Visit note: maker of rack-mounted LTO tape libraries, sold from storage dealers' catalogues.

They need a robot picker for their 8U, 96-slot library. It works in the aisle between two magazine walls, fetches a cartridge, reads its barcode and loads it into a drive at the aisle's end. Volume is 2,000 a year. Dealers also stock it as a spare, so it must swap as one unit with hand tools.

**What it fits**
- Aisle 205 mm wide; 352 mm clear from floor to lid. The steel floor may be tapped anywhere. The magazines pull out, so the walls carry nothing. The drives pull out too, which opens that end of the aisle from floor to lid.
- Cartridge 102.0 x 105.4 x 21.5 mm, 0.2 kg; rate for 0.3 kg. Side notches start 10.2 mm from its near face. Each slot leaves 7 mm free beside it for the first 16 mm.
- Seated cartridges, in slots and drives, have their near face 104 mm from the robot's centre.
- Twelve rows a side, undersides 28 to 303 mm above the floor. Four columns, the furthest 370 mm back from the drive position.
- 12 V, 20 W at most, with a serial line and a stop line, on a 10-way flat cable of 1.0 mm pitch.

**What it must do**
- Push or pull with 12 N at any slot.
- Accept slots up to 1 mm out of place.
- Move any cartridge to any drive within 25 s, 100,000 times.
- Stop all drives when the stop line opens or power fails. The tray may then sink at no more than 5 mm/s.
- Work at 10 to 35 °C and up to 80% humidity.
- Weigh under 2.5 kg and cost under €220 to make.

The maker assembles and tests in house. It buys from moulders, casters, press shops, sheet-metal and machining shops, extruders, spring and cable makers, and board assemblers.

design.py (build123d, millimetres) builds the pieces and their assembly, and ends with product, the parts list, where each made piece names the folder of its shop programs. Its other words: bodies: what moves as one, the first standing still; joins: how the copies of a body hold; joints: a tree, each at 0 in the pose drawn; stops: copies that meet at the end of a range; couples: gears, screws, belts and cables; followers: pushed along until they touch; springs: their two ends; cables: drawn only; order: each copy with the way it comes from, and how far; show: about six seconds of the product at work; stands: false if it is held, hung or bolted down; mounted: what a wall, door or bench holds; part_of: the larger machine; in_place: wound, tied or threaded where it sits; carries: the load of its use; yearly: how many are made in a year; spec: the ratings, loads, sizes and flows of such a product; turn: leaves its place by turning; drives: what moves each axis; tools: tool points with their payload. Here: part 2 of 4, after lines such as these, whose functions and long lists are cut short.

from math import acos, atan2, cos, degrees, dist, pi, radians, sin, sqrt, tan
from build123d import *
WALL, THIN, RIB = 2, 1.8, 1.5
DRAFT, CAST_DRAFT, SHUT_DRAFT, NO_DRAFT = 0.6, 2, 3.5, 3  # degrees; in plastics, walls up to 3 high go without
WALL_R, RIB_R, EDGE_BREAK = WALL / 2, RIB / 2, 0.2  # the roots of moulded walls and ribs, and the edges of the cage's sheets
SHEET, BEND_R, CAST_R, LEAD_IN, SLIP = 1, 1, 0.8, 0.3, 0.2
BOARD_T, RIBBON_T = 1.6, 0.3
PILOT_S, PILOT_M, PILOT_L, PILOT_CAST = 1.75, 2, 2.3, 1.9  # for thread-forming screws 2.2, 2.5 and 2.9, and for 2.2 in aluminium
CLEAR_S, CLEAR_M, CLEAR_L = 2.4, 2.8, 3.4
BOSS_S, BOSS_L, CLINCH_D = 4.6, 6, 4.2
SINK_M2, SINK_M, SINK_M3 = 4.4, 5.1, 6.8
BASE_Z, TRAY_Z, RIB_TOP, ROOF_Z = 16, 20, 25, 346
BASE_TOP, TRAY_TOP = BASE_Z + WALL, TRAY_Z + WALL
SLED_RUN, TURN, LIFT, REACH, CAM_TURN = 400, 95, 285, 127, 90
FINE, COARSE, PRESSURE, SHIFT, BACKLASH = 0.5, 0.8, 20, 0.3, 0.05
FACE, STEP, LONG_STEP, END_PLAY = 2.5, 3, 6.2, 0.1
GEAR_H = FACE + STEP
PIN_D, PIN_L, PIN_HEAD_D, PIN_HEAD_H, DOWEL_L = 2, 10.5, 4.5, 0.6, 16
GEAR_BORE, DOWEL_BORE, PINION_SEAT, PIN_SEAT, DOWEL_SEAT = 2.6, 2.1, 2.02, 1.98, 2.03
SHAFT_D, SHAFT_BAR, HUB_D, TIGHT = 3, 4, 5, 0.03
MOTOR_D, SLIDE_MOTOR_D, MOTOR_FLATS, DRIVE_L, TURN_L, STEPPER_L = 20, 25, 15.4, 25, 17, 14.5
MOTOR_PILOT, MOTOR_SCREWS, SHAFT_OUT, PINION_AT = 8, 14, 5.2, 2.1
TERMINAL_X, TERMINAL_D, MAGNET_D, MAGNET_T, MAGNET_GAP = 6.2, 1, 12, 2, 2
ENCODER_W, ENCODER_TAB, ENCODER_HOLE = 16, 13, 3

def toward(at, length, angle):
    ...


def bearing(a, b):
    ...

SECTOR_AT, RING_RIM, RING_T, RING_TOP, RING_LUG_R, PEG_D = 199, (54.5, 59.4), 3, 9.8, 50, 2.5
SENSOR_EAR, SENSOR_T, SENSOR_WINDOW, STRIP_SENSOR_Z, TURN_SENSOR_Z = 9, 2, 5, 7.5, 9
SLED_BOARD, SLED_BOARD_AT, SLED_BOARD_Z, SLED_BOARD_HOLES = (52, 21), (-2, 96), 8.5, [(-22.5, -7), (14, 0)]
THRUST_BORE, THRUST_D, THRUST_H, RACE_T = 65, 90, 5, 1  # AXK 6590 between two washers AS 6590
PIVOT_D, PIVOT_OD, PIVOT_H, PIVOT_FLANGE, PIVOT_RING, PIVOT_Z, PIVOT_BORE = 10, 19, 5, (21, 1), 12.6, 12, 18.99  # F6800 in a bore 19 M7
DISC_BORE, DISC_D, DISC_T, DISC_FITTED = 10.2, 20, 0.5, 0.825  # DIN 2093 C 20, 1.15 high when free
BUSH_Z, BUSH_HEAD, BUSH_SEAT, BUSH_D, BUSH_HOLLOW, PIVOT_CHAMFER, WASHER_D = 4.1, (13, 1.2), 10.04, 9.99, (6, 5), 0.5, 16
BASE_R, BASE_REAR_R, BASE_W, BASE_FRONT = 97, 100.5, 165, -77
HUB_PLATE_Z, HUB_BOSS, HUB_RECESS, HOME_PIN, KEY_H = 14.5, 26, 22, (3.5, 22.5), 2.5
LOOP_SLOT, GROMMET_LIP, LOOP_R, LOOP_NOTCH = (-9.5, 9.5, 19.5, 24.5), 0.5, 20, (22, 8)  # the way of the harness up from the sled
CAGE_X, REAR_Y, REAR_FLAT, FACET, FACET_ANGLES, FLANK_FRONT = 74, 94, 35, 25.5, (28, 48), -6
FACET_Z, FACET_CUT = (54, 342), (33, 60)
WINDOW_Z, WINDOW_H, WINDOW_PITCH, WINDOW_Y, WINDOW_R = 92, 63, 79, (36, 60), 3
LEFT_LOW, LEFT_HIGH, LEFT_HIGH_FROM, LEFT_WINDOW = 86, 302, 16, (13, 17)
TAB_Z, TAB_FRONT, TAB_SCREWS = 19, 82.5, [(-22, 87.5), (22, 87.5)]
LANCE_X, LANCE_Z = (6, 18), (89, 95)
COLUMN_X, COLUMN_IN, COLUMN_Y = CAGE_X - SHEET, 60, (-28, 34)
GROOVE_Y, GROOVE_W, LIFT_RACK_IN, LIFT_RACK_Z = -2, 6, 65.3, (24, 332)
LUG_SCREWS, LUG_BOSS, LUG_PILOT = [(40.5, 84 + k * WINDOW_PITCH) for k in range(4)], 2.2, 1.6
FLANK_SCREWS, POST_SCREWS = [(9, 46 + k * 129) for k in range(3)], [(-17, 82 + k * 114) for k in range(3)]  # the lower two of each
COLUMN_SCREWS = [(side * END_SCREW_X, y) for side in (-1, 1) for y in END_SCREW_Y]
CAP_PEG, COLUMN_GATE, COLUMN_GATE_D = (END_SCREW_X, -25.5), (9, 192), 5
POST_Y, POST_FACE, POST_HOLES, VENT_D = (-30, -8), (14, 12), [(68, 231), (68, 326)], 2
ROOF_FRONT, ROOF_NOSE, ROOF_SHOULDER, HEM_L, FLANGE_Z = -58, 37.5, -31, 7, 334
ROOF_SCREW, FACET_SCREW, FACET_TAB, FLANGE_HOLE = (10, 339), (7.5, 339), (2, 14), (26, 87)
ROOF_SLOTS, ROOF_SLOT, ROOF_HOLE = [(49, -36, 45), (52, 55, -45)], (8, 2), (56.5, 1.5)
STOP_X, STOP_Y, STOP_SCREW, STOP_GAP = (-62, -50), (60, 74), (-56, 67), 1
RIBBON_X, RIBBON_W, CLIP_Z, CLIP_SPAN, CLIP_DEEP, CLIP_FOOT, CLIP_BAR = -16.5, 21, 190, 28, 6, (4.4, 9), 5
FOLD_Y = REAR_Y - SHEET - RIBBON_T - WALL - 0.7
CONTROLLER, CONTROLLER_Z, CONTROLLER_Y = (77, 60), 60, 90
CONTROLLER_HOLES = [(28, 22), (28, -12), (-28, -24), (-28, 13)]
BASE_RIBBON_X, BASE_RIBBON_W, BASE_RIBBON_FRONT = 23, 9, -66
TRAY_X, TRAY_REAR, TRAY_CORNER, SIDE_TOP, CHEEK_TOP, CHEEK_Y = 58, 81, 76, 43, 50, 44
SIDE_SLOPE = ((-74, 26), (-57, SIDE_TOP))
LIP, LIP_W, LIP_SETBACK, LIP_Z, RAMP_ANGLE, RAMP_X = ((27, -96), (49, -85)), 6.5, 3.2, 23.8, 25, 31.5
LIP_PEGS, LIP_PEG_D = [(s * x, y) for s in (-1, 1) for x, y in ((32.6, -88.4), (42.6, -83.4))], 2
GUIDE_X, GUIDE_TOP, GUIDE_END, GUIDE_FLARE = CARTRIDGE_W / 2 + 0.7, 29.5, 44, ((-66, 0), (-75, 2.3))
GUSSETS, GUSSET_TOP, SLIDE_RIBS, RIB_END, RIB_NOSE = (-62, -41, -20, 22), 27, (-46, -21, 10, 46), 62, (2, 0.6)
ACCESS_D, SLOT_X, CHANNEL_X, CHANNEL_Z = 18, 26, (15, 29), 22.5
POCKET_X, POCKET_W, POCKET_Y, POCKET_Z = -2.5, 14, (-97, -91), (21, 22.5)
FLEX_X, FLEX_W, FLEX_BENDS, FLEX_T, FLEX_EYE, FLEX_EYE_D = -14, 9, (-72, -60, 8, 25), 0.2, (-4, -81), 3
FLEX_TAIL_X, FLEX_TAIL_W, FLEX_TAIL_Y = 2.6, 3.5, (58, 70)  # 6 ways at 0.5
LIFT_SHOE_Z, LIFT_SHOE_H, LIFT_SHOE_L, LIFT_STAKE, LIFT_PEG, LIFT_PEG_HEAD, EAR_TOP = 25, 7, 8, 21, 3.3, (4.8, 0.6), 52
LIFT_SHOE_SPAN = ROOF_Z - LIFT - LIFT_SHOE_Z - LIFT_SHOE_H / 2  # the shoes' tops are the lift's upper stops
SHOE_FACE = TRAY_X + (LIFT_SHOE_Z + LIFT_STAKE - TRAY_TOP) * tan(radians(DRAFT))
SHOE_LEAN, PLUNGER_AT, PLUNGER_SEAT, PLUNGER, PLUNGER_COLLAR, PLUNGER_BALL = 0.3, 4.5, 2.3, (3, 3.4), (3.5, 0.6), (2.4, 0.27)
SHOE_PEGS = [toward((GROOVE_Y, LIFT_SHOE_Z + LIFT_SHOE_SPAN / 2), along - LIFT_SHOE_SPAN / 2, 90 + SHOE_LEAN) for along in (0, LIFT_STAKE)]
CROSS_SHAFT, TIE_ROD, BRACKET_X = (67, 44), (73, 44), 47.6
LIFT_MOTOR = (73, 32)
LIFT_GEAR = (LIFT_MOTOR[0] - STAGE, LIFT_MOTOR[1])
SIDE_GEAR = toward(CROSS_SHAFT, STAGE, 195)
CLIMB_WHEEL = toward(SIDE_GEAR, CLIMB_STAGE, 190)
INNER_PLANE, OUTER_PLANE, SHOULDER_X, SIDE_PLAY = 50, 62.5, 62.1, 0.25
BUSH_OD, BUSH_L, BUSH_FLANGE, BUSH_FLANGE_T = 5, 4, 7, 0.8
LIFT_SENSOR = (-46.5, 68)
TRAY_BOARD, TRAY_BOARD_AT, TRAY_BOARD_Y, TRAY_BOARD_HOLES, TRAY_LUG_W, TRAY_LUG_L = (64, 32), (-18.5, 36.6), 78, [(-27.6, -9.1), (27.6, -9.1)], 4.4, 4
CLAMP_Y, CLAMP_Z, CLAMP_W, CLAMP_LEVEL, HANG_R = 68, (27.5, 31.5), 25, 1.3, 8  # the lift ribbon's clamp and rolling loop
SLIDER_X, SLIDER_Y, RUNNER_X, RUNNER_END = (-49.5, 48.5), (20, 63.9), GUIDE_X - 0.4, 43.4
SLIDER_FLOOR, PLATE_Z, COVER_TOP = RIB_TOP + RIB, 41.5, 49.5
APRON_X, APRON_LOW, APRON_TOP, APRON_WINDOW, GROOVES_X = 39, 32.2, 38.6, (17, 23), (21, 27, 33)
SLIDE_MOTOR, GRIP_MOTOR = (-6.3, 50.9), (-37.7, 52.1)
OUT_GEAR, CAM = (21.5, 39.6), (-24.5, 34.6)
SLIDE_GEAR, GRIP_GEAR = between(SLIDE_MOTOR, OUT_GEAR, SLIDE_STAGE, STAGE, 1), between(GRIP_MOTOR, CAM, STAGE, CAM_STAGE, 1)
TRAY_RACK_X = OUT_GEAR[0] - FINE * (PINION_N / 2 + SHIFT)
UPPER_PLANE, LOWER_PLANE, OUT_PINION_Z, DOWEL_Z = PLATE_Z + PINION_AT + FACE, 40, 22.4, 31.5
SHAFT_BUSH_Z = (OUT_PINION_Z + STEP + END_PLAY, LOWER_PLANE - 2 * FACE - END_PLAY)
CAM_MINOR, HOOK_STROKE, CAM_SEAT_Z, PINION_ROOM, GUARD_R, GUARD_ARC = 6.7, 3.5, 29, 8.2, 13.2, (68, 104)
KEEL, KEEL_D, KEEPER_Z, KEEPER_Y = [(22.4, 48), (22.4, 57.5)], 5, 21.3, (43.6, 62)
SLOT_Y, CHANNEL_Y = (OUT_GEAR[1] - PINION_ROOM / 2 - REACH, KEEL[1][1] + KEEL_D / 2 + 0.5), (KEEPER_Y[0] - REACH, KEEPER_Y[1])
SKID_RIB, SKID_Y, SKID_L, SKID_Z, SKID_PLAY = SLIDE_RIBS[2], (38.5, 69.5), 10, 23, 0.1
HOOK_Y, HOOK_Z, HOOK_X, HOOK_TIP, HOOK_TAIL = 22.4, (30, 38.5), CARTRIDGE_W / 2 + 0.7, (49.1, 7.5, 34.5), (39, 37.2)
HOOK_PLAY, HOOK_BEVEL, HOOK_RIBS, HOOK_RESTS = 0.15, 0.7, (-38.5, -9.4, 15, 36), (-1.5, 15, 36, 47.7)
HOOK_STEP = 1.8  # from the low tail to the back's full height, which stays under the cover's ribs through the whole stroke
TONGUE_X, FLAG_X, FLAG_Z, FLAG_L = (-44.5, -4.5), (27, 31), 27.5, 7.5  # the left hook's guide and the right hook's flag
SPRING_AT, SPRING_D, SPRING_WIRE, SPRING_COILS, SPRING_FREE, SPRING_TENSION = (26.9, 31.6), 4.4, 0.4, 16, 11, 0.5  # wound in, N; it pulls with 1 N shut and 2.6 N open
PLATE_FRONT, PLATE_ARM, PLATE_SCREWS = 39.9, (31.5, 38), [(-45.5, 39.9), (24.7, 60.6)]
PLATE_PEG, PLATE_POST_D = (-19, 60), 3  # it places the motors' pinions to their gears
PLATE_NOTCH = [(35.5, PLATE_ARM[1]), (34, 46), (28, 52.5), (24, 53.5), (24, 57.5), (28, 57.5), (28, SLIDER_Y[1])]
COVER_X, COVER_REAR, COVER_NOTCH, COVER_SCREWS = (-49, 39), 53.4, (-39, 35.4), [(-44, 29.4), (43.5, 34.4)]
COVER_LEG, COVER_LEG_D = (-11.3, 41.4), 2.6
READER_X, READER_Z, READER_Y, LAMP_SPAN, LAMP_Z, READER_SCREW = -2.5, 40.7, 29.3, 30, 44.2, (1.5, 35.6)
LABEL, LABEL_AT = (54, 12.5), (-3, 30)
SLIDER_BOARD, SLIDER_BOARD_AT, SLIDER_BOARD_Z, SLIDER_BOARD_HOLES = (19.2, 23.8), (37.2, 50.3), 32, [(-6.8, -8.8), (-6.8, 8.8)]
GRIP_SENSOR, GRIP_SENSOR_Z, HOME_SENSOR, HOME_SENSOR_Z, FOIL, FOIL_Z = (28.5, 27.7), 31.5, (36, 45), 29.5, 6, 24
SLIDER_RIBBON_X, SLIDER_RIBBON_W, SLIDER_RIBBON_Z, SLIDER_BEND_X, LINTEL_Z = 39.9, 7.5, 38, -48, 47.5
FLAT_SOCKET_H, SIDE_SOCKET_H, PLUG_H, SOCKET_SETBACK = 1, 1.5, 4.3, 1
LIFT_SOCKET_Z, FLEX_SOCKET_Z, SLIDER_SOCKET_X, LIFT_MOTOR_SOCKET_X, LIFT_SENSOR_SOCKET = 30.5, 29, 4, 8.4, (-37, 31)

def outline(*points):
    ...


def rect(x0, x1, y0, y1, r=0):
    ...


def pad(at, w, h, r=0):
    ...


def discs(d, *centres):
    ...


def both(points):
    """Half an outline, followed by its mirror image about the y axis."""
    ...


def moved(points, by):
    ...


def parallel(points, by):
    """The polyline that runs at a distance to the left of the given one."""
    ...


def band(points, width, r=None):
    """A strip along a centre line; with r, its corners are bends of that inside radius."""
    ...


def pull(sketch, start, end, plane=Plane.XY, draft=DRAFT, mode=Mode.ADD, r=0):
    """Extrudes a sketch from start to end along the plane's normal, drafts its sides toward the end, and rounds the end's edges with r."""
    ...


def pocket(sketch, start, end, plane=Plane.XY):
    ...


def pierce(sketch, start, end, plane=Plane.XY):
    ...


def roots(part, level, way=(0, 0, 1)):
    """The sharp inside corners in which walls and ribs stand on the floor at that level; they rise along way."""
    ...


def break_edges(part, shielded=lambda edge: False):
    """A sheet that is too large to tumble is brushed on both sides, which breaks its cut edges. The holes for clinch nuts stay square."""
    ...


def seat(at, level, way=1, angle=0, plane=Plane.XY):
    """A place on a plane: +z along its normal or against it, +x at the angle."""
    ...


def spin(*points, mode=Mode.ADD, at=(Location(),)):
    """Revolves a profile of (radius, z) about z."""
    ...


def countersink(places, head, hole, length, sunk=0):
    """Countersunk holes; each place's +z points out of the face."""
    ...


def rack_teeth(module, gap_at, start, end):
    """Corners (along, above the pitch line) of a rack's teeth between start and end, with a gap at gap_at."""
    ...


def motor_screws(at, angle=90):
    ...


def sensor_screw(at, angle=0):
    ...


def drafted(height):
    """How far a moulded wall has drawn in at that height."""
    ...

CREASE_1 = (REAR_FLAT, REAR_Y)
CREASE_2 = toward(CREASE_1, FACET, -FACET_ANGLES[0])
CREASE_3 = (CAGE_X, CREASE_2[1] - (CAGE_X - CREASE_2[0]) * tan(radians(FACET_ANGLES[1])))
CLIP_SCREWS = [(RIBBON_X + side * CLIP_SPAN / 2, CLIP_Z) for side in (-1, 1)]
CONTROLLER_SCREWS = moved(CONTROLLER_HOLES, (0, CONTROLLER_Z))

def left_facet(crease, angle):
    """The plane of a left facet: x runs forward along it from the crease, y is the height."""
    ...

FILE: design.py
def make_rear_wall(brushed=True):
    line = parallel(both([(CAGE_X, FLANK_FRONT), CREASE_3, CREASE_2, CREASE_1]), SHEET / 2)
    rear, top, tab_top = Plane.XZ.offset(-REAR_Y), ROOF_Z - 0.2, TAB_Z + SHEET + BEND_R
    first, second = left_facet(CREASE_1, FACET_ANGLES[0]), left_facet(CREASE_2, FACET_ANGLES[1])
    windows = [(WINDOW_Z + k * WINDOW_PITCH, WINDOW_Z + k * WINDOW_PITCH + WINDOW_H) for k in range(3)]
    corner = lambda side: rect(side * FACET_CUT[0], side * BASE_W, FACET_CUT[1], BASE_W)
    with BuildPart() as wall:
        pull(band(line, SHEET, BEND_R), tab_top, top, draft=0)
        # the right facets stop short of the top plate, and all short of the turntable's rim
        pierce(corner(1), FACET_Z[1], top)
        pierce(corner(1), tab_top, FACET_Z[0])
        pierce(corner(-1), tab_top, LEFT_LOW)
        pierce(rect(-FACET_CUT[0], FACET_CUT[0], FACET_CUT[1], BASE_W), ROOF_Z - SHEET, top)
        # foot tab
        tab = [(TAB_FRONT, TAB_Z + SHEET / 2), (REAR_Y - SHEET / 2, TAB_Z + SHEET / 2), (REAR_Y - SHEET / 2, tab_top + 1)]
        pull(band(tab, SHEET, BEND_R), -FACET_CUT[0], FACET_CUT[0], Plane.YZ, 0)
        pierce(discs(CLINCH_D, *TAB_SCREWS), TAB_Z, TAB_Z + SHEET)
        # three windows in the right flank, two openings in the left facets
        pierce(Sketch([rect(*WINDOW_Y, *z, WINDOW_R) for z in windows]), COLUMN_X, CAGE_X, Plane.YZ)
        pierce(rect(LEFT_WINDOW[0], FACET + 2 * WINDOW_R, *windows[1], WINDOW_R), -5, 5, first)
        pierce(rect(-2 * WINDOW_R, LEFT_WINDOW[1], *windows[1], WINDOW_R), -5, 5, second)
        pierce(rect(LEFT_HIGH_FROM, FACET + 2, LEFT_HIGH, ROOF_Z), -5, 5, first)
        pierce(rect(-BASE_W, -CREASE_2[0], FACET_CUT[1], BASE_W), LEFT_HIGH, ROOF_Z)
        # the left flank has the right one's two lower windows
        pierce(Sketch([rect(*WINDOW_Y, *z, WINDOW_R) for z in windows[:2]]), -COLUMN_X, -CAGE_X, Plane.YZ)
        # holes
        pierce(discs(CLEAR_L, *FLANK_SCREWS) + discs(CLEAR_S, *LUG_SCREWS), -CAGE_X, CAGE_X, Plane.YZ)
        pierce(discs(CLINCH_D, *CONTROLLER_SCREWS) + discs(CLEAR_L, ROOF_SCREW) + discs(CLEAR_S, *CLIP_SCREWS), 0, SHEET, rear)
        pierce(discs(CLEAR_L, FACET_SCREW), 0, -SHEET, first)
        pierce(discs(BOSS_L, moved(TRAY_BOARD_HOLES, TRAY_BOARD_AT)[1]), 0, SHEET, rear)  # a driver's way to the tray board
        pierce(Sketch([pad((x, z + 7.5), 3.5, 4) for x, z in CLIP_SCREWS]), 0, SHEET, rear)
        pierce(rect(*LANCE_X, *LANCE_Z) - rect(LANCE_X[0] + 1.2, LANCE_X[1] - 1.2, LANCE_Z[0], LANCE_Z[1] - 1.2), 0, SHEET, rear)
        if brushed:
            break_edges(wall)
    return wall.part


def make_top_plate(brushed=True):
    top, flange_y = ROOF_Z + SHEET, REAR_Y - SHEET
    hem_r, hem_y, bend_y = 0.8, ROOF_FRONT + 0.8 + SHEET, REAR_Y - 2 * SHEET - BEND_R
    tail = toward(CREASE_2, (bend_y - CREASE_2[1]) / sin(radians(FACET_ANGLES[0])), 180 - FACET_ANGLES[0])
    with BuildPart() as plate:
        pull(outline(*both([(ROOF_NOSE, hem_y), (ROOF_NOSE, hem_y + 1), (CAGE_X, ROOF_SHOULDER), CREASE_3, CREASE_2, tail])), ROOF_Z, top)
        # hem along the front edge
        centre = (hem_y, top + hem_r)
        curl = (discs(2 * (hem_r + SHEET), centre) - discs(2 * hem_r, centre)) & rect(ROOF_FRONT - 1, hem_y, ROOF_Z - 1, top + 5)
        pull(curl + rect(hem_y, hem_y + HEM_L, top + 2 * hem_r, top + 2 * hem_r + SHEET), -ROOF_NOSE, ROOF_NOSE, Plane.YZ, 0)
        # flange down the inside of the rear wall
        flange = [(bend_y - 1, ROOF_Z + SHEET / 2), (flange_y - SHEET / 2, ROOF_Z + SHEET / 2), (flange_y - SHEET / 2, FLANGE_Z)]
        pull(band(flange, SHEET, BEND_R), -FACET_CUT[0], FACET_CUT[0], Plane.YZ, 0)
        pierce(discs(CLINCH_D, ROOF_SCREW), -flange_y, SHEET - flange_y, Plane.XZ)
        # and a tab down the inside of the left facet
        facet = left_facet(CREASE_1, FACET_ANGLES[0])
        across, root = Plane(facet.origin, x_dir=facet.z_dir, z_dir=-facet.x_dir), -2 * SHEET - BEND_R
        pierce(rect(0, LEFT_HIGH_FROM, ROOF_Z, top), root, SHEET, facet)
        pull(band([(root - 1, ROOF_Z + SHEET / 2), (-1.5 * SHEET, ROOF_Z + SHEET / 2), (-1.5 * SHEET, FLANGE_Z)], SHEET, BEND_R), -FACET_TAB[0], -FACET_TAB[1], across, 0)
        pierce(discs(CLINCH_D, FACET_SCREW), -SHEET, -2 * SHEET, facet)
        pierce(discs(CLEAR_L, STOP_SCREW, *COLUMN_SCREWS) + discs(PEG_D + 0.1, *both([CAP_PEG])), ROOF_Z, top)
        pierce(discs(PEG_D, *both([ROOF_HOLE])) + discs(VENT_D, FLANGE_HOLE), ROOF_Z, top)
        slots = [Pos(side * x, y) * Rot(0, 0, side * angle) * pad((0, 0), *ROOF_SLOT) for side in (-1, 1) for x, y, angle in ROOF_SLOTS]
        pierce(Sketch(slots), ROOF_Z, top)
        if brushed:
            break_edges(plate, shielded=lambda edge: abs(edge.center().Y - bend_y) < 0.01)
    return plate.part


STOP_Z = CHEEK_TOP + LIFT + STOP_GAP


def make_top_stop():
    """It catches the tray's rear if that overruns; the lift itself ends with both shoes against the top plate."""
    low = STOP_Z
    with BuildPart() as stop:
        pull(rect(*STOP_X, *STOP_Y, 2) + [pad((STOP_SCREW[0] + side * 2.5, STOP_Y[0]), 1.2, 2) for side in (-1, 1)], ROOF_Z, low)
        pocket(rect(STOP_X[0] + RIB, STOP_X[1] - RIB, STOP_Y[0] + RIB, STOP_Y[1] - RIB, 0.8), ROOF_Z, low + RIB)
        pull(discs(BOSS_L, STOP_SCREW), low + RIB, ROOF_Z)
        pocket(discs(PILOT_L, STOP_SCREW), ROOF_Z, low + RIB)
    return stop.part


def make_ribbon_clip():
    """Two feet and a bar: the lift ribbon rises behind the bar and folds over it. z points away from the wall."""
    feet = [(side * CLIP_SPAN / 2, 0) for side in (-1, 1)]
    with BuildPart() as clip:
        pull(Sketch([pad(at, *CLIP_FOOT, 1) for at in feet]), 0, CLIP_DEEP)
        pull(pad((0, 0), CLIP_SPAN, CLIP_BAR), RIBBON_T, RIBBON_T + WALL)
        pierce(discs(PILOT_S, *feet), 0, CLIP_DEEP)
    return clip.part


# ---- Tray
def tray_front(setback):
    """The right half of the mouth's edge, set back from the lip's."""
    return parallel([(0, LIP[0][1]), *LIP], setback)[1:]


TRAY_LUGS = moved(TRAY_BOARD_HOLES, TRAY_BOARD_AT)


def make_tray():
    inner, (slot_front, slot_rear) = TRAY_X - WALL, SLOT_Y
    nose, curb, sill, side = tray_front(LIP_SETBACK), tray_front(LIP_SETBACK + RIB), tray_front(LIP_W + 0.3), Plane.YZ
    floor = outline(*both([*nose, (TRAY_X, -TRAY_CORNER), (TRAY_X, TRAY_CORNER), (TRAY_X - 8, TRAY_REAR)]))
    bed = floor - outline(*both([sill[0], toward(sill[1], 2, bearing(*sill)), (LIP[1][0] + 1, LIP[1][1] - 1), (LIP[1][0], -BASE_R - 5)]))
    encoder_x, clamp_x = BRACKET_X - DRIVE_L + 1, (RIBBON_X - CLAMP_W / 2, RIBBON_X + CLAMP_W / 2)
    with BuildPart() as tray:
        pull(floor, TRAY_Z, TRAY_TOP)
        # side walls, with ears for the shoes and cheeks for the shafts
        for way in (-1, 1):
            pull(rect(way * inner, way * TRAY_X, SIDE_SLOPE[0][0], TRAY_CORNER if way < 0 else LIFT_MOTOR[0] - 1.5), TRAY_TOP, EAR_TOP)
        ear = [(GROOVE_Y - 10, SIDE_TOP), (GROOVE_Y - 6, EAR_TOP), (GROOVE_Y + 6, EAR_TOP), (GROOVE_Y + 10, SIDE_TOP)]
        skyline = [*SIDE_SLOPE, *ear, (CHEEK_Y - 4, SIDE_TOP), (CHEEK_Y, CHEEK_TOP), (TRAY_REAR, CHEEK_TOP)]
        pierce(outline(*skyline, (TRAY_REAR, EAR_TOP + 1), (SIDE_SLOPE[0][0], EAR_TOP + 1)), -TRAY_X, TRAY_X, side)
        # ribs on which cartridge and slider run, and the deck of the slider's slot; all have sloping noses
        ribs = Sketch([rect(x - RIB / 2, x + RIB / 2, LIP[0][1], SKID_Y[1] if x == SKID_RIB else RIB_END) for x in SLIDE_RIBS])
        deck = rect(CHANNEL_X[0] - THIN, CHANNEL_X[1] + THIN, CHANNEL_Y[0] - THIN, SLIDER_Y[1]) + rect(CHANNEL_X[0], SLOT_X + THIN, slot_front - 4, CHANNEL_Y[0])
        pull((ribs + deck) & bed, TRAY_TOP, RIB_TOP)
        line = [*both(sill)[2:], *sill]
        for a, b in zip(line, line[1:]):
            along = Vector(*toward((0, 0), 1, bearing(a, b)))
            across = Plane((*a, 0), x_dir=Vector(0, 0, 1).cross(along), z_dir=along)
            pierce(outline((-0.5, RIB_TOP - RIB_NOSE[1]), (RIB_NOSE[0], RIB_TOP), (-0.5, RIB_TOP)), -2, dist(a, b) + 2, across)
        # guide ribs, flared at the mouth and tied to the walls
        for way in (-1, 1):
            pull(band([(way * (GUIDE_X + RIB / 2 + out), y) for y, out in [(GUIDE_END, 0), *GUIDE_FLARE]], RIB), TRAY_TOP, GUIDE_TOP)
            pull(Sketch([rect(way * (GUIDE_X + 1), way * (inner + 0.5), y - RIB / 2, y + RIB / 2) for y in GUSSETS]), TRAY_TOP, GUSSET_TOP)
        lengthwise = lambda: roots(tray, TRAY_TOP).filter_by(Axis.Y).filter_by_position(Axis.Y, GUSSETS[0], TRAY_REAR)
        fillet(lengthwise().filter_by(lambda edge: abs(edge.center().X) > inner - 0.1), WALL_R)
        fillet(lengthwise(), RIB_R)
        pull(rect(encoder_x, BRACKET_X + 1, TRAY_REAR - RIB, TRAY_REAR), TRAY_TOP, TRAY_TOP + WALL)
        # curb, seats and pegs under the lip strip, and the sensor's pocket
        pull(outline(*both(nose)[2:], *both(nose)[:2], *reversed(curb), *((-x, y) for x, y in curb)) + (discs(BOSS_S, *LIP_PEGS) & floor), TRAY_TOP, LIP_Z)
        pull(discs(LIP_PEG_D, *LIP_PEGS), LIP_Z, LIP_Z + SHEET - 0.5)
        pull(rect(POCKET_X - POCKET_W / 2 - RIB, POCKET_X + POCKET_W / 2 + RIB, *POCKET_Y), TRAY_Z, POCKET_Z[1])
        pocket(rect(POCKET_X - POCKET_W / 2, POCKET_X + POCKET_W / 2, POCKET_Y[0] - 1, POCKET_Y[1]), LIP_Z, POCKET_Z[0])
        # the ends of the keeper's channel below the slot are the slider's stops
        pocket(rect(*CHANNEL_X, *CHANNEL_Y), TRAY_Z, CHANNEL_Z)
        # motor bracket, board lugs, the lift ribbon's clamp wall, and seats of the lift's home sensor and the slider's foil
        pull(rect(BRACKET_X, BRACKET_X + THIN, LIFT_MOTOR[0] - MOTOR_FLATS / 2, TRAY_REAR), TRAY_TOP, CHEEK_TOP - WALL)
        pierce(rect(0, CROSS_SHAFT[0] + 3, CROSS_SHAFT[1] - 2.5, CHEEK_TOP), BRACKET_X, BRACKET_X + THIN, side)
        pierce(discs(MOTOR_PILOT + 0.1, LIFT_MOTOR) + discs(PIN_SEAT, TIE_ROD), BRACKET_X, TRAY_X, side)
        pierce(discs(SHAFT_D + TIGHT, TIE_ROD), -TRAY_X, -inner, side)
        countersink([seat(at, TRAY_X, plane=side) for at in motor_screws(LIFT_MOTOR)], SINK_M2, 2.2, TRAY_X - BRACKET_X, TRAY_X - BRACKET_X - THIN + 0.1)
        pull(Sketch([rect(x - TRAY_LUG_W / 2, x + TRAY_LUG_W / 2, TRAY_BOARD_Y - TRAY_LUG_L, TRAY_BOARD_Y) for x, _ in TRAY_LUGS]), TRAY_TOP, TRAY_LUGS[0][1] + 3)
        pierce(discs(PILOT_S, *TRAY_LUGS), -TRAY_BOARD_Y, TRAY_LUG_L - TRAY_BOARD_Y, Plane.XZ)
        pull(rect(*clamp_x, CLAMP_Y - THIN, CLAMP_Y), TRAY_TOP, CLAMP_Z[1])
        pull(discs(BOSS_S, sensor_screw(LIFT_SENSOR)), TRAY_TOP, RIB_TOP)
        pull(pad(HOME_SENSOR, 2 * (HOME_SENSOR[0] - CHANNEL_X[1] - 1), FOIL + 1), TRAY_TOP, FOIL_Z)
        # openings in the floor: pivot screw, flex's eye, sensor, tray board, lift ribbon, encoder board, first lift gear
        openings = discs(ACCESS_D) + discs(FLEX_EYE_D, FLEX_EYE) + discs(PILOT_S, sensor_screw(LIFT_SENSOR)) + pad(LIFT_SENSOR, SENSOR_WINDOW, SENSOR_WINDOW)
        openings += rect(TRAY_BOARD_AT[0] - TRAY_BOARD[0] / 2 - 0.5, encoder_x, TRAY_BOARD_Y, TRAY_REAR) + rect(*clamp_x, CLAMP_Y, TRAY_REAR)
        openings += rect(TRAY_LUGS[1][0] + TRAY_LUG_W / 2, encoder_x, LIFT_MOTOR[0] - 7.5, TRAY_REAR)
        openings += rect(INNER_PLANE - 0.5, INNER_PLANE + STEP + 0.5, LIFT_GEAR[0] - 8.5, LIFT_GEAR[0] + 8.5)
        pierce(openings, TRAY_Z, RIB_TOP)
        # outside the walls: shoe seats, side stops, gear bosses and bush seats
        for way in (-1, 1):
            root = way * (TRAY_X - WALL / 2)
            pull(Sketch([pad(at, GROOVE_W, GROOVE_W - 0.4, 1) for at in SHOE_PEGS]), root, way * SHOE_FACE, side)
            pierce(discs(LIFT_PEG + 0.1, *SHOE_PEGS), way * inner, way * SHOE_FACE, side)
            pull(rect(GROOVE_Y - 5.5, GROOVE_Y - 3.4, TRAY_TOP, EAR_TOP - 1), root, way * (COLUMN_IN - SIDE_PLAY), side)
            pull(discs(BOSS_L + 0.5, SIDE_GEAR, CLIMB_WHEEL), root, way * (OUTER_PLANE - END_PLAY), side)
            pull(discs(BUSH_OD + 2 * RIB, CROSS_SHAFT), root, way * (SHOULDER_X - END_PLAY - BUSH_FLANGE_T), side)
            pierce(discs(PIN_SEAT, SIDE_GEAR, CLIMB_WHEEL) + discs(BUSH_OD - TIGHT, CROSS_SHAFT), way * inner, way * OUTER_PLANE, side)
        pull(discs(BOSS_S + 0.5, LIFT_GEAR), TRAY_X - WALL / 2, INNER_PLANE + PIN_L + 0.5, side)
        pull(rect(INNER_PLANE + GEAR_H + END_PLAY - drafted(LIFT_GEAR[1] - TRAY_TOP), inner + 1, LIFT_GEAR[0] - 2.5, LIFT_GEAR[0] + 2.5), TRAY_TOP, LIFT_GEAR[1] + 2.5)
        pierce(discs(PIN_SEAT, LIFT_GEAR), INNER_PLANE, OUTER_PLANE, side)
        # the slot, with the rack along its left edge
        row = [(TRAY_RACK_X + h, y) for y, h in rack_teeth(FINE, OUT_GEAR[1], slot_front + 1, slot_rear - 2)]
        pierce(outline((row[0][0], slot_front), (SLOT_X, slot_front), (SLOT_X, slot_rear), (row[-1][0], slot_rear), *reversed(row)), TRAY_TOP, RIB_TOP)
    return tray.part


def make_lip_strip():
    """Its front is bent down, and lifts a cartridge that comes up to 1.5 low on to the ribs."""
    line, root, middle = tray_front(LIP_W / 2), LIP[0][1] + LIP_SETBACK, LIP_Z + SHEET / 2
    knee = (root - (BEND_R + SHEET / 2) * tan(radians(RAMP_ANGLE / 2)), middle)
    length = (knee[0] - LIP[0][1]) / cos(radians(RAMP_ANGLE)) - 0.3
    ramp, slope = [(root + 1, middle), knee, toward(knee, length, 180 + RAMP_ANGLE)], Plane((0, *knee)).rotated((RAMP_ANGLE, 0, 0))
    corner = [(LIP[0][0], -length), (RAMP_X, (RAMP_X - LIP[0][0]) * tan(radians(bearing(*LIP))) - length), (RAMP_X, -length)]
    with BuildPart() as lip:
        pull(band([*((-x, y) for x, y in reversed(line)), *line], LIP_W) - rect(-TRAY_X, TRAY_X, -BASE_R, root), LIP_Z, LIP_Z + SHEET)
        pull(band(ramp, SHEET, BEND_R), -RAMP_X, RAMP_X, Plane.YZ, 0)
        pierce(outline(*corner) + outline(*both(corner)[3:]), -SHEET, SHEET, slope)
        pierce(discs(LIP_PEG_D + 0.4, *LIP_PEGS), LIP_Z, LIP_Z + SHEET)
        pierce(discs(PINION_ROOM, (OUT_GEAR[0], OUT_GEAR[1] - REACH)), LIP_Z, LIP_Z + SHEET)  # room for the slider's pinion at full reach
    return lip.part


def lift_shoe(peg_l, head_h=0):
    """Two pads, each with a seat for a plunger from either side, on a fluted bar; y is up, and z points out from the tray."""
    pads, half = [(0, 0), (0, LIFT_SHOE_SPAN)], GROOVE_W / 2 - 0.3
    seats = [(y, PLUNGER_AT) for _, y in pads]
    with BuildPart() as shoe:
        pull(Sketch([pad(at, GROOVE_W + 0.06, LIFT_SHOE_H, 1) for at in pads]), 0, LIFT_SHOE_L)
        pull(rect(-half, half, 0, LIFT_SHOE_SPAN), 0, LIFT_SHOE_L, draft=0)
        for side in (-1, 1):
            pocket(rect(LIFT_SHOE_H / 2, LIFT_SHOE_SPAN - LIFT_SHOE_H / 2, THIN, LIFT_SHOE_L - THIN, 1), side * half, side * WALL / 2, Plane.YZ)
            pierce(discs(PLUNGER_COLLAR[0] + 0.1, *seats), side * PLUNGER_SEAT, side * GROOVE_W, Plane.YZ)
        pierce(discs(PLUNGER[0] - TIGHT, *seats), -GROOVE_W, GROOVE_W, Plane.YZ)
        pull(discs(LIFT_PEG), 0, -WALL)
        pull(discs(LIFT_PEG, (0, LIFT_STAKE)), 0, -peg_l, draft=0)
        if head_h:
            pull(discs(LIFT_PEG_HEAD[0], (0, LIFT_STAKE)), -peg_l, -peg_l - head_h)
    return shoe.part


def make_lift_shoe():
    """The lower peg only places it; the upper passes through the tray's wall above the guide rib, and is heat-staked inside."""
    return lift_shoe(WALL, LIFT_PEG_HEAD[1])


# ---- Slider
TALL_BOSSES, PILOT_DEPTH = [([*PLATE_SCREWS, COVER_SCREWS[1]], PLATE_Z), (COVER_SCREWS[:1], PLATE_Z + SHEET), ([READER_SCREW], READER_Z)], 6
BOSS_CORES = [*((places, top - PILOT_DEPTH) for places, top in TALL_BOSSES), ([SLIDE_GEAR, GRIP_GEAR], DOWEL_Z - 1.2), ([CAM], CAM_SEAT_Z)]
GRIP_SENSOR_SCREW, HOME_SENSOR_SCREW, SLIDER_POSTS = sensor_screw(GRIP_SENSOR, 180), sensor_screw(HOME_SENSOR, 270), moved(SLIDER_BOARD_HOLES, SLIDER_BOARD_AT)

def make_slider_body():
    """Acetal, so that it runs dry on the ribs that the cartridges use."""
    (left, right), (front, rear) = SLIDER_X, SLIDER_Y
    channel, skid = (HOOK_Y - SHEET / 2 - HOOK_PLAY, HOOK_Y + SHEET / 2 + HOOK_PLAY), RIB / 2 + SKID_PLAY
    with BuildPart() as body:
        tail = rect(SKID_RIB - skid - RIB, SKID_RIB + skid + RIB, *SKID_Y, 0.5)
        pull(rect(left, right, front, rear) + rect(-RUNNER_X, RUNNER_X, front, RUNNER_END, 1) + tail, RIB_TOP, SLIDER_FLOOR)
        # apron in front of the hooks, with its windows
        pull(rect(left, -left, front, channel[0]), SLIDER_FLOOR, APRON_TOP)
        notches = [rect(*x, APRON_LOW, APRON_TOP) for x in ((-TRAY_X, -APRON_X), APRON_WINDOW, (APRON_X, TRAY_X))] + [rect(CAM[0] - CAM_MINOR, CAM[0] + CAM_MINOR, HOOK_Z[0], APRON_TOP)]
        pierce(Sketch(notches), -front, -channel[0], Plane.XZ)
        # walls, opened for the slide motor and the ribbon; runners; the ribs that back the hooks and carry the right one
        walls = rect(left, right, channel[1], rear) - rect(left + RIB, right - RIB, front, rear - RIB) - pad((SLIDE_MOTOR[0], rear), 12, 4 * RIB)
        pull(walls, SLIDER_FLOOR, PLATE_Z)
        pocket(pad((SLIDER_RIBBON_X, rear), SLIDER_RIBBON_W + 4.5, 4 * RIB), PLATE_Z, SLIDER_BOARD_Z + 1)
        pull(Sketch([rect(left + 1, -RUNNER_X, front + 4, RUNNER_END - 1), rect(right - 1, RUNNER_X, front + 4, RUNNER_END - 1)]), SLIDER_FLOOR, SLIDER_FLOOR + 1.5)
        pull(rect(SKID_RIB - RIB / 2, SKID_RIB + RIB / 2, rear - 1, SKID_Y[1] - 1), SLIDER_FLOOR, SLIDER_FLOOR + 2.5)
        pull(Sketch([rect(x - RIB / 2, x + RIB / 2, channel[1], channel[1] + 3.5) for x in HOOK_RIBS]), SLIDER_FLOOR, HOOK_TAIL[1])
        pull(Sketch([rect(x - 0.5, x + 0.5, front + 1, channel[1] + 1) for x in HOOK_RESTS]), SLIDER_FLOOR, HOOK_Z[0] - END_PLAY)
        # gear bosses, the cam's two stops, and a guard that keeps the leads off the spur wheel
        pull(discs(HUB_D, SLIDE_GEAR, GRIP_GEAR), SLIDER_FLOOR, UPPER_PLANE - FACE - LONG_STEP - END_PLAY, draft=1)
        pull(discs(DOWEL_SEAT, SLIDE_GEAR, GRIP_GEAR), DOWEL_Z, LOWER_PLANE, draft=-DRAFT, mode=Mode.SUBTRACT)
        pull(discs(BOSS_S, CAM), SLIDER_FLOOR, LOWER_PLANE - GEAR_H - END_PLAY, draft=1)
        pull(Pos(*CAM) * (rect(WALL / 2, WALL / 2 + THIN, 0, 5.8) + rect(-5.8, 0, -WALL / 2 - THIN, -WALL / 2)), SLIDER_FLOOR, LOWER_PLANE - GEAR_H - 1)
        pierce(discs(PIN_SEAT, CAM), CAM_SEAT_Z, PLATE_Z)
        wedge = outline(OUT_GEAR, *(toward(OUT_GEAR, 2 * GUARD_R, angle) for angle in GUARD_ARC))
        pull((discs(2 * (GUARD_R + RIB), OUT_GEAR) - discs(2 * GUARD_R, OUT_GEAR)) & wedge, SLIDER_FLOOR, PLATE_Z)
        # skids, which straddle the tray's rib next to the rack and steer the slider
        spans = (SKID_Y[0], SKID_Y[0] + SKID_L), (SKID_Y[1] - SKID_L, SKID_Y[1])
        pull(Sketch([rect(SKID_RIB + way * skid, SKID_RIB + way * (skid + RIB), *span, 0.5) for way in (-1, 1) for span in spans]), RIB_TOP, SKID_Z)
        # keel, which carries the keeper under the tray's slot
        pull(discs(KEEL_D, *KEEL), RIB_TOP, KEEPER_Z + SHEET)
        pull(discs(KEEL_D, *KEEL) + rect(KEEL[0][0] - RIB / 2, KEEL[0][0] + RIB / 2, OUT_GEAR[1], rear - 1), SLIDER_FLOOR, SLIDER_FLOOR + 2.5)
        # seat of the shaft's two bushes
        pull(discs(PINION_ROOM + 2 * RIB, OUT_GEAR), SLIDER_FLOOR, SLIDER_FLOOR + RIB)
        pull(discs(BUSH_OD + 2 * THIN, OUT_GEAR), SLIDER_FLOOR, SHAFT_BUSH_Z[1] - BUSH_FLANGE_T)
        pierce(discs(BUSH_OD - TIGHT, OUT_GEAR), RIB_TOP, LOWER_PLANE)
        pierce(discs(PINION_ROOM, OUT_GEAR), RIB_TOP, SHAFT_BUSH_Z[0] + BUSH_FLANGE_T)
        # the motor plate's peg, on a post that a rib ties to the rear wall
        pull(discs(PLATE_POST_D, PLATE_PEG) + rect(PLATE_PEG[0] - RIB / 2, PLATE_PEG[0] + RIB / 2, PLATE_PEG[1], rear - 1), SLIDER_FLOOR, PLATE_Z)
        spin((0, 0), (PEG_D / 2, 0), (PEG_D / 2, SHEET), (PEG_D / 2 - LEAD_IN, SHEET + LEAD_IN), (0, SHEET + LEAD_IN), at=[seat(PLATE_PEG, PLATE_Z)])
        # screw bosses, and the window of the home sensor
        for x, y in [PLATE_SCREWS[0], *COVER_SCREWS]:
            pull(rect(x, left + 1 if x < 0 else right - 1, y - 1.8, y + 1.8), SLIDER_FLOOR, PLATE_Z)
        pull(rect(PLATE_SCREWS[1][0] - 1.8, PLATE_SCREWS[1][0] + 1.8, PLATE_SCREWS[1][1], rear - 1), SLIDER_FLOOR, PLATE_Z)
        for places, top in TALL_BOSSES:
            pull(discs(BOSS_S + 0.6, *places), SLIDER_FLOOR, top)
            pocket(discs(PILOT_S, *places), top, top - PILOT_DEPTH)
        # the roots of walls and apron are rounded, less so where the left hook's tongue runs
        corners = lambda: roots(body, SLIDER_FLOOR).filter_by(GeomType.LINE).filter_by(lambda edge: edge.length > 6)
        fillet(corners().filter_by(lambda edge: edge.center().Y > HOOK_Y or edge.center().X > TONGUE_X[1]), RIB_R)
        fillet(corners(), RIB_R / 2)
        for places, top in BOSS_CORES:
            pocket(discs(CLEAR_S, *places), RIB_TOP, top)
        for places, top, pilot in (SLIDER_POSTS, SLIDER_BOARD_Z, PILOT_S), ([GRIP_SENSOR_SCREW], GRIP_SENSOR_Z, PILOT_S), ([HOME_SENSOR_SCREW], HOME_SENSOR_Z, LUG_PILOT):
            pull(discs(BOSS_S, *places), SLIDER_FLOOR, top)
            pierce(discs(pilot, *places), RIB_TOP, top)
        pierce(discs(PILOT_S, *KEEL), KEEPER_Z, SLIDER_FLOOR + 2.5)
        pierce(pad(HOME_SENSOR, SENSOR_WINDOW, SENSOR_WINDOW), RIB_TOP, SLIDER_FLOOR)
    return body.part


def make_keeper():
    with BuildPart() as keeper:
        pull(rect(CHANNEL_X[0] + 0.3, CHANNEL_X[1] - 0.3, *KEEPER_Y, 1.5), KEEPER_Z, KEEPER_Z + SHEET)
        pierce(discs(CLEAR_S, *KEEL), KEEPER_Z, KEEPER_Z + SHEET)
    return keeper.part


STEPPERS = [(at, bearing(at, wheel) + 90) for at, wheel in ((SLIDE_MOTOR, SLIDE_GEAR), (GRIP_MOTOR, GRIP_GEAR))]
STEPPER_SCREWS = [p for at, angle in STEPPERS for p in motor_screws(at, angle)]


def make_motor_plate():
    """It covers the spur wheel, and leaves the slider board's sockets open from above."""
    (left, right), rear = SLIDER_X, SLIDER_Y[1]
    front = [(left, PLATE_FRONT - 4), (left + 9, PLATE_FRONT - 4), (left + 13, PLATE_FRONT), (13, PLATE_FRONT), (21, PLATE_ARM[0]), (right, PLATE_ARM[0]), (right, PLATE_ARM[1])]
    with BuildPart() as plate:
        with BuildSketch(Plane.XY.offset(PLATE_Z)) as blank:
            Polygon(*front, *PLATE_NOTCH, (left, rear), align=None)
            fillet(blank.vertices(), 1)
        extrude(amount=SHEET)
        holes = discs(MOTOR_PILOT + 0.1, SLIDE_MOTOR, GRIP_MOTOR, SLIDE_GEAR, GRIP_GEAR) + discs(2.2, *STEPPER_SCREWS) + discs(CLEAR_M, *PLATE_SCREWS, COVER_SCREWS[1])
        pierce(holes + discs(PEG_D + 0.1, PLATE_PEG), PLATE_Z, PLATE_Z + SHEET)
    return plate.part


def cover_outline(inset=0):
    (left, right), front, (notch_x, notch_y) = COVER_X, SLIDER_Y[0], COVER_NOTCH
    return rect(left + inset, right - inset, front + inset, COVER_REAR) - rect(left - 1, notch_x + inset, front - 1, notch_y + inset)


def cover_hollow():
    return cover_outline(RIB) + rect(COVER_X[0] + RIB, COVER_X[1] - RIB, COVER_REAR - 1, COVER_REAR + 1)


def cover_relief():
    """Room for the heads of the motor plate's screws at the left, and for the leads at the right."""
    (left, right), rear = COVER_X, COVER_REAR + 0.5
    return rect(left - 0.5, left + 9, COVER_NOTCH[1] - 0.5, rear) + rect(right - 2 * RIB, right + 0.5, PLATE_ARM[1], rear)


def cover_rear():
    """What lies behind the open rear, seen from the side."""
    low, high = PLATE_Z + SHEET, COVER_TOP + 1
    return outline((COVER_REAR, low), (COVER_REAR + 2, low), (COVER_REAR + 2, high), (COVER_REAR - (high - low) * tan(radians(SHUT_DRAFT)), high))


def cover_windows():
    return Sketch([pad((READER_X + k * LAMP_SPAN / 2, SLIDER_Y[0]), 8.6 if k else 11.6, 2 * RIB + 2.4) for k in (-1, 0, 1)])


def make_slider_cover():
    """The edges of its windows, reliefs and open rear lean, since the mould's halves shut along them"""
    (left, right), front, under, ear_z = COVER_X, SLIDER_Y[0], COVER_TOP - RIB, PLATE_Z + SHEET
    with BuildPart() as cover:
        pull(cover_outline(), ear_z, COVER_TOP)
        pull(cover_hollow(), ear_z, under, mode=Mode.SUBTRACT, r=RIB_R)
        pull(cover_relief(), ear_z, ear_z + STEP, draft=SHUT_DRAFT, mode=Mode.SUBTRACT)
        pierce(cover_rear(), left, right, Plane.YZ)
        # front skirt, which stands on the apron, with the windows of lamps and lens; ribs that keep the hooks down; a leg on the motor plate
        pull(rect(COVER_NOTCH[0], right, front, front + RIB), ear_z, APRON_TOP)
        pull(Sketch([rect(x - 0.6, x + 0.6, front + 1, HOOK_Y + 2) for x in (HOOK_RIBS[0] + 0.8, HOOK_RIBS[1] - 1.2, HOOK_RIBS[3])]), under, HOOK_Z[1] + 2 * HOOK_PLAY)
        pull(discs(COVER_LEG_D, COVER_LEG), under, ear_z)
        pull(cover_windows(), APRON_TOP, LINTEL_Z, draft=SHUT_DRAFT, mode=Mode.SUBTRACT)
        pocket(Sketch([pad((x, front), RIB, 1) for x in GROOVES_X]), COVER_TOP, ear_z)
        # ears, sockets for the gear pins, and scallops round the brass pinions
        (left_x, left_y), (right_x, right_y) = COVER_SCREWS
        pull(rect(left, COVER_NOTCH[0] + 1, left_y - 4, COVER_NOTCH[1] - 1, 0.5), ear_z, ear_z + RIB)
        pull(outline((right - 1, front + 3), (right_x + 4, right_y - 4), (right_x + 4, right_y + 3.5), (right - 1, right_y + 3.5)), ear_z, ear_z + RIB)
        pull(outline((right - 1, ear_z + 1), (right_x + 2.5, ear_z + 1), (right_x + 2.5, ear_z + RIB + 0.5), (right - 1, COVER_TOP - 0.5)), 4.5 - right_y, 3.3 - right_y, Plane.XZ)
        pierce(discs(CLEAR_S, *COVER_SCREWS), ear_z, ear_z + RIB)
        pull(discs(BOSS_S, SLIDE_GEAR, GRIP_GEAR), under, UPPER_PLANE + END_PLAY)
        pierce(discs(PIN_D + 0.05, SLIDE_GEAR, GRIP_GEAR), UPPER_PLANE, under)
        pierce(discs(10, SLIDE_MOTOR, GRIP_MOTOR), under, COVER_TOP)
    return cover.part


def hook(side, bevel=HOOK_BEVEL):
    tail_x, (tip_x, tip_y, tip_top), (low, high) = CAM[0] + side * (CAM_MINOR + SHEET / 2), HOOK_TIP, HOOK_Z
    line = [(tail_x, HOOK_TAIL[0]), (tail_x, HOOK_Y), (side * HOOK_X, HOOK_Y), (side * HOOK_X, tip_y), (side * tip_x, tip_y)]
    nose, sole = tip_y - SHEET / 2, SLIDER_FLOOR + END_PLAY
    with BuildPart() as part:
        pull(band(line, SHEET, BEND_R), low, high, draft=0)
        pierce(outline((0, tip_top), (tip_y + 3, tip_top), (tip_y + 10, high), (0, high)), -TRAY_X, TRAY_X, Plane.YZ)
        pierce(rect(tail_x - HOOK_STEP, tail_x + HOOK_STEP, HOOK_Y - 1, HOOK_TAIL[0]), HOOK_TAIL[1], high)
        pierce(discs(1.2, SPRING_AT), tail_x - SHEET, tail_x + SHEET, Plane.YZ)
        if side < 0:  # a tongue runs on under the tail, and keeps the short hook square in its channel
            tongue = rect(*TONGUE_X, sole, low - SHEET) + rect(TONGUE_X[0], tail_x - 3, sole, low)
            pull(tongue, -HOOK_Y - SHEET / 2, SHEET / 2 - HOOK_Y, Plane.XZ)
        else:  # a flag lies under the grip sensor only when the hook is shut
            pull(band([(HOOK_Y, low + 1), (HOOK_Y, FLAG_Z), (HOOK_Y + FLAG_L, FLAG_Z)], SHEET, BEND_R), *FLAG_X, Plane.YZ, 0)
        if bevel:  # it leads the open hook past the cartridge's corner
            pierce(outline((side * tip_x, nose), (side * (tip_x + bevel), nose), (side * tip_x, nose + bevel)), low, high)
    return part.part


def make_left_hook():
    return hook(-1)


def make_right_hook():
    return hook(1)


def make_hook_spring():
    with BuildPart() as spring:
        pull(discs(SPRING_D) - discs(SPRING_D - 2 * SPRING_WIRE), 0, 2 * CAM_MINOR, draft=0)
    return spring.part


# ---- Boards, bare
def board(size, holes, d):
    with BuildPart() as part:
        pull(pad((0, 0), *size, 1) - discs(d, *holes), 0, BOARD_T)
    return part.part


def make_controller_board():
    return board(CONTROLLER, CONTROLLER_HOLES, 3.2)


def make_sled_board():
    return board(SLED_BOARD, SLED_BOARD_HOLES, CLEAR_S)


def make_tray_board():
    return board(TRAY_BOARD, TRAY_BOARD_HOLES, CLEAR_S)


def make_slider_board():
    return board(SLIDER_BOARD, SLIDER_BOARD_HOLES, CLEAR_S)


def make_encoder_board():
    half = ENCODER_W / 2
    with BuildPart() as part:
        pull(discs(ENCODER_W) + outline(*both([(half, 0), (half, 6), (half - 2, 9), (half - 2, ENCODER_TAB)])), 0, BOARD_T)
        pierce(discs(ENCODER_HOLE) + discs(TERMINAL_D + 0.1, *both([(TERMINAL_X, 0)])), 0, BOARD_T)
    return part.part


# ---- Bought parts
def motor(length, brushes=True, d=MOTOR_D):
    """The can: its face at z = 0, the screw holes on y."""
    with BuildPart() as can:
        pull(discs(d) & pad((0, 0), MOTOR_FLATS, d + 1) if brushes else discs(d), 0, -length, draft=0)
        pull(discs(MOTOR_PILOT), 0, 1)
        if brushes:
            pull(discs(TERMINAL_D, *both([(TERMINAL_X, 0)])), -length, -length - BOARD_T - 0.6)
        pierce(discs(PIN_D + 0.04), 1, -length)
        pierce(discs(2, *motor_screws((0, 0))), 0, -3.6)
    return can.part


def rotor(length, rear_knurl=MAGNET_T):
    with BuildPart() as shaft:
        pull(discs(PIN_D), SHAFT_OUT, -length, draft=0)
        pull(discs(PINION_SEAT), PINION_AT, SHAFT_OUT - LEAD_IN, draft=0)  # knurled
        if rear_knurl:
            pull(discs(PINION_SEAT), 1 - length, 1 + rear_knurl - length)
    return shaft.part


ENCODER_H = BOARD_T + MAGNET_GAP + MAGNET_T


def make_drive_motor():
    return motor(DRIVE_L)


def make_drive_rotor():
    return rotor(DRIVE_L + ENCODER_H + 1)


def make_turn_motor():
    return motor(TURN_L)


def make_turn_rotor():
    return rotor(TURN_L + ENCODER_H + 1)


def make_stepper():
    return motor(STEPPER_L, False)


def make_stepper_rotor():
    return rotor(STEPPER_L - 0.5, 0)


def make_slide_stepper():
    return motor(STEPPER_L, False, SLIDE_MOTOR_D)


def make_slide_stepper_rotor():
    return rotor(STEPPER_L - 0.5, 0)


def make_encoder_disc():
    with BuildPart() as disc:
        pull(discs(MAGNET_D) - discs(PIN_D), 0, MAGNET_T)
    return disc.part


def make_slot_grommet():
    (left, right, front, rear), low = LOOP_SLOT, HUB_PLATE_Z
    with BuildPart() as grommet:
        pull(rect(*LOOP_SLOT, 1), BASE_TOP, low, draft=2 * CAST_DRAFT)
        for level, way in ((BASE_TOP, 1), (low, -1)):
            pull(rect(left - 0.5, right + 0.5, front - 0.5, rear + 0.5, 1.5), level, level + way * GROMMET_LIP)
        pierce(rect(left + 1, right - 1, front + 1, rear - 1, 0.9), low - GROMMET_LIP, BASE_TOP + GROMMET_LIP)
    return grommet.part


def make_photo_sensor():
    with BuildPart() as sensor:
        pull(rect(-4, SENSOR_EAR + 3, -3, 3, 1) - discs(CLEAR_S, sensor_screw((0, 0))), 0, SENSOR_T)
        pull(pad((0, 0), 4, 3), SENSOR_T, SENSOR_T + RIB)
    return sensor.part


def make_presence_sensor():
    with BuildPart() as sensor:
        pull(rect(-POCKET_W / 2, POCKET_W / 2, 0, POCKET_Y[1] - POCKET_Y[0]), 0, POCKET_Z[1] - POCKET_Z[0])
        pierce(discs(1, *both([(3, 0.75)])), 0, -0.4, Plane.XZ)
    return sensor.part


LAMPS = [(READER_X + side * LAMP_SPAN / 2, LAMP_Z) for side in (-1, 1)]


def make_barcode_reader():
    top = COVER_TOP - RIB - 0.3
    with BuildPart() as reader:
        pull(rect(READER_X - 19, READER_X + 19, READER_Y, READER_Y + 4) + rect(READER_X - 5, READER_X + 5, HOOK_Y, READER_Y), READER_Z, top, draft=0)
        pull(pad(READER_SCREW, 6, 6, 1) - discs(CLEAR_S, READER_SCREW), READER_Z, READER_Z + RIB)
        pierce(discs(4.5, (READER_X, LAMP_Z)), -HOOK_Y, -HOOK_Y - RIB, Plane.XZ)
        pierce(Sketch([pad(at, 3.05, 0.55) for at in LAMPS]), -READER_Y, -READER_Y - 4, Plane.XZ)
    return reader.part


def make_reader_lens():
    with BuildPart() as lens:
        spin((0, 0), (2.2, 0), (2.2, 0.8), (1.2, 1.3), (0, RIB))
    return lens.part


def make_lamp():
    with BuildPart() as lamp:
        pull(discs(5.8), 0, 1)
        pull(discs(5), 1, 6.1, draft=0)
        with Locations((0, 0, 6.1)):
            Sphere(2.5)
        pull(pad((0, 0), 3, 0.5), 0, -4, draft=0)
    return lamp.part


def make_label():
    with BuildPart() as label:
        pull(pad((0, 0), *LABEL, 1.5), 0, 0.1)
    return label.part


def make_home_foil():
    with BuildPart() as foil:
        pull(pad((0, 0), FOIL, FOIL, 0.5), 0, 0.1)
    return foil.part


def make_ribbon_clamp():
    with BuildPart() as clamp:
        pull(pad((0, 0), CLAMP_W, CLAMP_Z[1] - CLAMP_Z[0], 0.5), 0, CLAMP_LEVEL + RIB)
        pierce(pad((0, CLAMP_LEVEL), RIBBON_W, 1), -5, 5, Plane.XZ)
    return clamp.part


FLEX_RUN = [(POCKET_X, POCKET_Y[1]), (POCKET_X, FLEX_BENDS[0]), (FLEX_X, FLEX_BENDS[1]), (FLEX_X, FLEX_BENDS[2]), (FLEX_TAIL_X, FLEX_BENDS[3]), (FLEX_TAIL_X, FLEX_TAIL_Y[0])]
FLEX_FLOOR, FLEX_TOP, FLEX_END = TRAY_TOP + FLEX_T / 2, FLEX_SOCKET_Z + 4, TRAY_BOARD_Y - FLAT_SOCKET_H
FLEX_ARCH = [(FLEX_TAIL_Y[0], FLEX_FLOOR), (FLEX_TAIL_Y[1], FLEX_FLOOR), (FLEX_TAIL_Y[1], FLEX_TOP), (FLEX_END, FLEX_TOP), (FLEX_END, FLEX_SOCKET_Z)]


def make_sensor_flex():
    """Its narrow tail isn't stuck down, and arches into the socket from above."""
    with BuildPart() as flex:
        pull(band(FLEX_RUN, FLEX_W) - discs(FLEX_EYE_D, FLEX_EYE), TRAY_TOP, TRAY_TOP + FLEX_T)
        pull(band(FLEX_ARCH, FLEX_T, 2), FLEX_TAIL_X - FLEX_TAIL_W / 2, FLEX_TAIL_X + FLEX_TAIL_W / 2, Plane.YZ, 0)
    return flex.part


def make_base_ribbon():
    face, socket_z = CONTROLLER_Y - BOARD_T - RIBBON_T / 2, CONTROLLER_Z - CONTROLLER[1] / 2
    floor_z, riser, half = BASE_TOP + RIBBON_T / 2, (TRAY_REAR + TAB_FRONT) / 2, BASE_RIBBON_W / 2
    with BuildPart() as ribbon:
        run = [(BASE_RIBBON_FRONT, floor_z), (riser, floor_z), (riser, socket_z - 6), (face, socket_z - 3), (face, socket_z + 0.5)]
        pull(band(run, RIBBON_T, 1), BASE_RIBBON_X - half, BASE_RIBBON_X + half, Plane.YZ, 0)
        pull(rect(1 - TRAY_X, BASE_RIBBON_X, BASE_RIBBON_FRONT, BASE_RIBBON_FRONT + BASE_RIBBON_W), BASE_TOP, BASE_TOP + RIBBON_T)
    return ribbon.part


CONTROLLER_FACE, CONTROLLER_TOP, ON_WALL = CONTROLLER_Y - BOARD_T, CONTROLLER_Z + CONTROLLER[1] / 2, REAR_Y - SHEET - RIBBON_T / 2
WALL_RUN = [(CONTROLLER_FACE - FLAT_SOCKET_H, CONTROLLER_TOP - SOCKET_SETBACK), (CONTROLLER_FACE - FLAT_SOCKET_H, CONTROLLER_TOP + 3), (ON_WALL, CONTROLLER_TOP + 25),
            (ON_WALL, CLIP_Z + 4.2), (FOLD_Y, CLIP_Z + 4.2), (FOLD_Y, CLIP_Z)]


def make_lift_ribbon():
    """The run that stays on the wall, from the controller up to the fold over the clip."""
    with BuildPart() as ribbon:
        pull(band(WALL_RUN, RIBBON_T, 1), RIBBON_X - RIBBON_W / 2, RIBBON_X + RIBBON_W / 2, Plane.YZ, 0)
    return ribbon.part


def screw(d, length, head_d, head_h, point, sunk=False, key=None):
    """A pan or countersunk head with a cross recess, or a socket for a key; point is the length of the tapered tip."""
    tip = d * 0.1 if point > 1 else d * 0.38
    head = [(d / 2, -head_h), (head_d / 2, 0), (0, 0)] if sunk else [(d / 2, 0), (head_d / 2, 0), (head_d / 2, head_h / 2), (head_d / 3, head_h), (0, head_h)]
    top = 0 if sunk else head_h
    with BuildPart() as part:
        spin((0, -length), (tip, -length), (d / 2, point - length), *head)
        cross = pad((0, 0), head_d / 2, d / 5) + pad((0, 0), d / 5, head_d / 2)
        pierce(outline(*(toward((0, 0), key / sqrt(3), 60 * k) for k in range(6))) if key else cross, top, top - head_h * 0.55)
    return part.part


def make_small_screw():
    return screw(2.2, 6.5, 4.2, 1.8, 1.8)


def make_lug_screw():
    return screw(2, 5, 4, 1.6, 0.2)


def make_sensor_screw():
    """It ends inside the slider's floor, which passes close over the lip"""
    return screw(2, 6, 4, 1.6, 0.2)


def make_frame_screw():
    return screw(2.9, 9.5, 5.5, 2.4, 2.3)


def make_foot_screw():
    return screw(2.5, 10, 5, 1.25, 0.3, True)


def make_motor_screw():
    return screw(2, 4, 4.3, 1.15, 0.2, True)


def make_stepper_screw():
    return screw(2, 4, 4, 1.6, 0.2)


def make_board_screw():
    return screw(3, 5, 5.6, 2.4, 0.4)


def make_roof_screw():
    """Its head is low, so that it stays inside the turning circle."""
    return screw(3, 4, 6, 0.8, 0.4)


def make_pivot_screw():
    return screw(3, 6, 5.6, 2.4, 0.4)


def make_sunk_screw():
    return screw(3, 6, 6.7, 1.85, 0.3, True, 2)


def washer(hole, d, t):
    with BuildPart() as part:
        pull(discs(d) - discs(hole), 0, t, draft=0)
    return part.part


def make_pivot_washer():
    return washer(3.2, WASHER_D, SHEET)


def make_thrust_bearing():
    """The lower washer and the needle cage."""
    return washer(THRUST_BORE, THRUST_D, THRUST_H - RACE_T)


def make_thrust_race():
    return washer(THRUST_BORE, THRUST_D, RACE_T)


def make_pivot_bearing():
    """The outer ring, with its flange, balls and shields."""
    inner, outer, seat_z = PIVOT_RING / 2 + 0.05, PIVOT_OD / 2, PIVOT_H - PIVOT_FLANGE[1]
    with BuildPart() as ring:
        spin((inner, 0), (outer - LEAD_IN, 0), (outer, LEAD_IN), (outer, seat_z), (PIVOT_FLANGE[0] / 2, seat_z), (PIVOT_FLANGE[0] / 2, PIVOT_H), (inner, PIVOT_H))
    return ring.part


def make_pivot_ring():
    return washer(PIVOT_D, PIVOT_RING, PIVOT_H)


def make_disc_spring():
    """As fitted, with its small end down."""
    with BuildPart() as spring:
        spin((DISC_BORE / 2, 0), (DISC_D / 2, DISC_FITTED - DISC_T), (DISC_D / 2, DISC_FITTED), (DISC_BORE / 2, DISC_T))
    return spring.part
